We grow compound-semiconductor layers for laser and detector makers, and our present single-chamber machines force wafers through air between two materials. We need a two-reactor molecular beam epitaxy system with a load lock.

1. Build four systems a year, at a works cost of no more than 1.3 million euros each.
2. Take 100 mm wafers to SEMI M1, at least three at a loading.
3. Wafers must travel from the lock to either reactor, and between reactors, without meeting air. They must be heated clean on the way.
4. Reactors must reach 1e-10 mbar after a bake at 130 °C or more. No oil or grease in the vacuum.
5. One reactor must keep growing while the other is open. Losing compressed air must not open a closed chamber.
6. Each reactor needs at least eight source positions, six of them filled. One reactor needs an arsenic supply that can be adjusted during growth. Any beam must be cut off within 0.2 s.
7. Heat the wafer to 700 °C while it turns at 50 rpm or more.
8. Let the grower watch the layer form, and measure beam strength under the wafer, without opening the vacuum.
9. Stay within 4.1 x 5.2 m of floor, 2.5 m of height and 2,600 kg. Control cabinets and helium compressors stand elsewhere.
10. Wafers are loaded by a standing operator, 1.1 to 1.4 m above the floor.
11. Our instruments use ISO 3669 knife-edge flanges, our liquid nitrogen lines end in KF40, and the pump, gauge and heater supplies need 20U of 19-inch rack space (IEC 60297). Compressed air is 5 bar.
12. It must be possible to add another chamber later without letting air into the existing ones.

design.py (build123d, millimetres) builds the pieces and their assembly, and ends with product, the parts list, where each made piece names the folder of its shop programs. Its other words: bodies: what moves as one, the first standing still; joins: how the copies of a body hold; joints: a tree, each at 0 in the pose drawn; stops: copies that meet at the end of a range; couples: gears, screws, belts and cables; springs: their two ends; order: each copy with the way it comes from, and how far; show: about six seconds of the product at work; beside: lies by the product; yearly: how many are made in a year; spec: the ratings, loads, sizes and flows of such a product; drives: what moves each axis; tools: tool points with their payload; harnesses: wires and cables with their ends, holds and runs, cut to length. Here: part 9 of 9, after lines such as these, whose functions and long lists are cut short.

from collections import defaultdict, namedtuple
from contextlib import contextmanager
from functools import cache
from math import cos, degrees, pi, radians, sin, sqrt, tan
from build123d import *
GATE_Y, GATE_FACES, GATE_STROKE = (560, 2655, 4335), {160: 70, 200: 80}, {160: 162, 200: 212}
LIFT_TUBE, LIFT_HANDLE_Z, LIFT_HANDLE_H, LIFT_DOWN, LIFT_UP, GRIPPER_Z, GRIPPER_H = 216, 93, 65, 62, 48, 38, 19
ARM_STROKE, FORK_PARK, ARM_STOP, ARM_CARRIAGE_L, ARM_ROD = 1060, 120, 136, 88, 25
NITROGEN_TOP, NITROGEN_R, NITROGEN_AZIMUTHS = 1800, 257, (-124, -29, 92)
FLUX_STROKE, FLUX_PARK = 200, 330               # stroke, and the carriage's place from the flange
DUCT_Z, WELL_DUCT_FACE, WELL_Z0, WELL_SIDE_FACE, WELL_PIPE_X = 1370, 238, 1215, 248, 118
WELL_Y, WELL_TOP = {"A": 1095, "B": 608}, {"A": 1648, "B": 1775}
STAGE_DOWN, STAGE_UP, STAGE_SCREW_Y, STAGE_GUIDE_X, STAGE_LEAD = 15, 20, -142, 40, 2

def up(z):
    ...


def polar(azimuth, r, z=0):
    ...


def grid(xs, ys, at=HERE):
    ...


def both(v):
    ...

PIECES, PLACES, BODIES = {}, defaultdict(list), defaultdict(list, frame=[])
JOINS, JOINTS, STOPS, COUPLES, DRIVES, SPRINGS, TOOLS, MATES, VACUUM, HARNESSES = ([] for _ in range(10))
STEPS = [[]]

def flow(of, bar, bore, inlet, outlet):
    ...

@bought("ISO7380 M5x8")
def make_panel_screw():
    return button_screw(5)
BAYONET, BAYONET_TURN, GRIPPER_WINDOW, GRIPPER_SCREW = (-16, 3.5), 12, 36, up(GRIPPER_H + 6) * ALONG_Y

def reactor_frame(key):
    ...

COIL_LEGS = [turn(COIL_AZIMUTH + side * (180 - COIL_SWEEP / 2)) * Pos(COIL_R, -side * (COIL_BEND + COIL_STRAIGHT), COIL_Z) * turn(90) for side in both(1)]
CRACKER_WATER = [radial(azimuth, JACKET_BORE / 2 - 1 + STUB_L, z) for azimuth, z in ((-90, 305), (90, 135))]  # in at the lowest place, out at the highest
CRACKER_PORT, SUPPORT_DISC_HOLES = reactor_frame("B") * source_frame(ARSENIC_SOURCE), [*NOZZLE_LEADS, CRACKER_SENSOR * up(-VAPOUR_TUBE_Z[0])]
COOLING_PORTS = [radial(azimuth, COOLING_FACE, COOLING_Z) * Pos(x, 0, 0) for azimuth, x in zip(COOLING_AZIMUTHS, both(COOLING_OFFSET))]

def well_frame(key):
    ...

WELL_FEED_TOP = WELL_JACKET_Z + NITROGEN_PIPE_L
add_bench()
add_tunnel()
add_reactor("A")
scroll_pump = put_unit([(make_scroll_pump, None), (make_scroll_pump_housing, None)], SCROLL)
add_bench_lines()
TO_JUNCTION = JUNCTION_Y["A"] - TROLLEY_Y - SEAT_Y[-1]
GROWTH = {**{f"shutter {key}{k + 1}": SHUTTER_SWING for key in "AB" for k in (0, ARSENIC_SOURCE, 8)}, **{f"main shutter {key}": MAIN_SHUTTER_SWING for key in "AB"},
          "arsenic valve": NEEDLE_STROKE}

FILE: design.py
product = {
    "name": "Dual-chamber molecular beam epitaxy system",
    "yearly": 4,
    "pieces": PIECES, "bodies": BODIES, "joins": JOINS, "joints": JOINTS, "stops": STOPS, "couples": COUPLES, "springs": SPRINGS,
    "drives": DRIVES, "harnesses": HARNESSES, "tools": TOOLS, "order": STEPS[0],
    "beside": scroll_pump,                      # it stands on the floor, joined by its hose and cord
    "show": [{"move": {"latch knob": 1440}, "seconds": 0.3},
             {"move": {"latch": 90}, "seconds": 0.3},
             {"move": {"door": 115}, "seconds": 0.6},
             {"move": {"door": 0}, "seconds": 0.6},
             {"move": {"latch": 0}, "seconds": 0.3},
             {"move": {"latch knob": 0, "pump gate A": GATE_STROKE[200], "pump gate B": GATE_STROKE[200]}, "seconds": 0.3},
             {"move": {"lock gate": GATE_STROKE[200]}, "seconds": 0.3},
             {"move": {"trolley": TO_JUNCTION}, "seconds": 0.9},
             {"move": {"lift A.slide": -LIFT_DOWN, "lock gate": 0}, "seconds": 0.4},
             {"move": {"lift A.turn": BAYONET_TURN}, "seconds": 0.2},
             {"move": {"lift A.turn": 0}, "seconds": 0.2},
             {"move": {"lift A.slide": 0, "gate A": GATE_STROKE[160], "gate B": GATE_STROKE[160]}, "seconds": 0.4},
             {"move": {"arm A": ARM_STROKE, "arm B": ARM_STROKE}, "seconds": 1},
             {"move": {"arm A": 0, "arm B": 0}, "seconds": 1},
             {"move": {"gate A": 0, "gate B": 0, "stage lift A": STAGE_UP, "stage lift B": STAGE_UP, **GROWTH}, "seconds": 0.4},
             {"move": {"flux monitor A": FLUX_STROKE, "flux monitor B": FLUX_STROKE}, "seconds": 0.3},
             {"move": {"flux monitor A": 0, "flux monitor B": 0, "stage lift A": 0, "stage lift B": 0}, "seconds": 0.3},
             {"move": {"stage spin A": 360, "stage spin B": 360}, "seconds": 1.2, "steady": True}],
    "spec": {"grams": 2200000, "mates": MATES, "vacuum": VACUUM, "mbar": 5e-11, "bake_c": 150, "wafer": 100, "range_c": [20, 800], "rpm": 60, "volts": 400, "watts": 15000,
             "hot": {f"{title}-{n + 1}": heat for title, heat in (("Stage heater", 1400), ("Degas heater", 1100), ("Cell heater", 1300), ("Reservoir heater", 450)) for n in range(len(PLACES[title]))},
             "flows": [*[flow("liquid nitrogen", 2, 12, *[reactor_frame(key) * polar(azimuth, NITROGEN_R, NITROGEN_TOP - 5) for azimuth in NITROGEN_AZIMUTHS[1:]]) for key in "AB"],
                       *[flow("liquid nitrogen", 2, 12, *grid(both(WELL_PIPE_X), [0], well_frame(key) * up(WELL_TOP[key] + WELL_FEED_TOP - 5))) for key in "AB"],
                       *[flow("water", 4, 8, *[reactor_frame(key) * leg * up(5) for leg in COIL_LEGS]) for key in "AB"],
                       *[flow("water", 4, 6, *[reactor_frame(key) * port * up(-5) for port in COOLING_PORTS]) for key in "AB"],
                       flow("water", 4, 6, *[CRACKER_PORT * stub * up(-5) for stub in CRACKER_WATER])]},
}
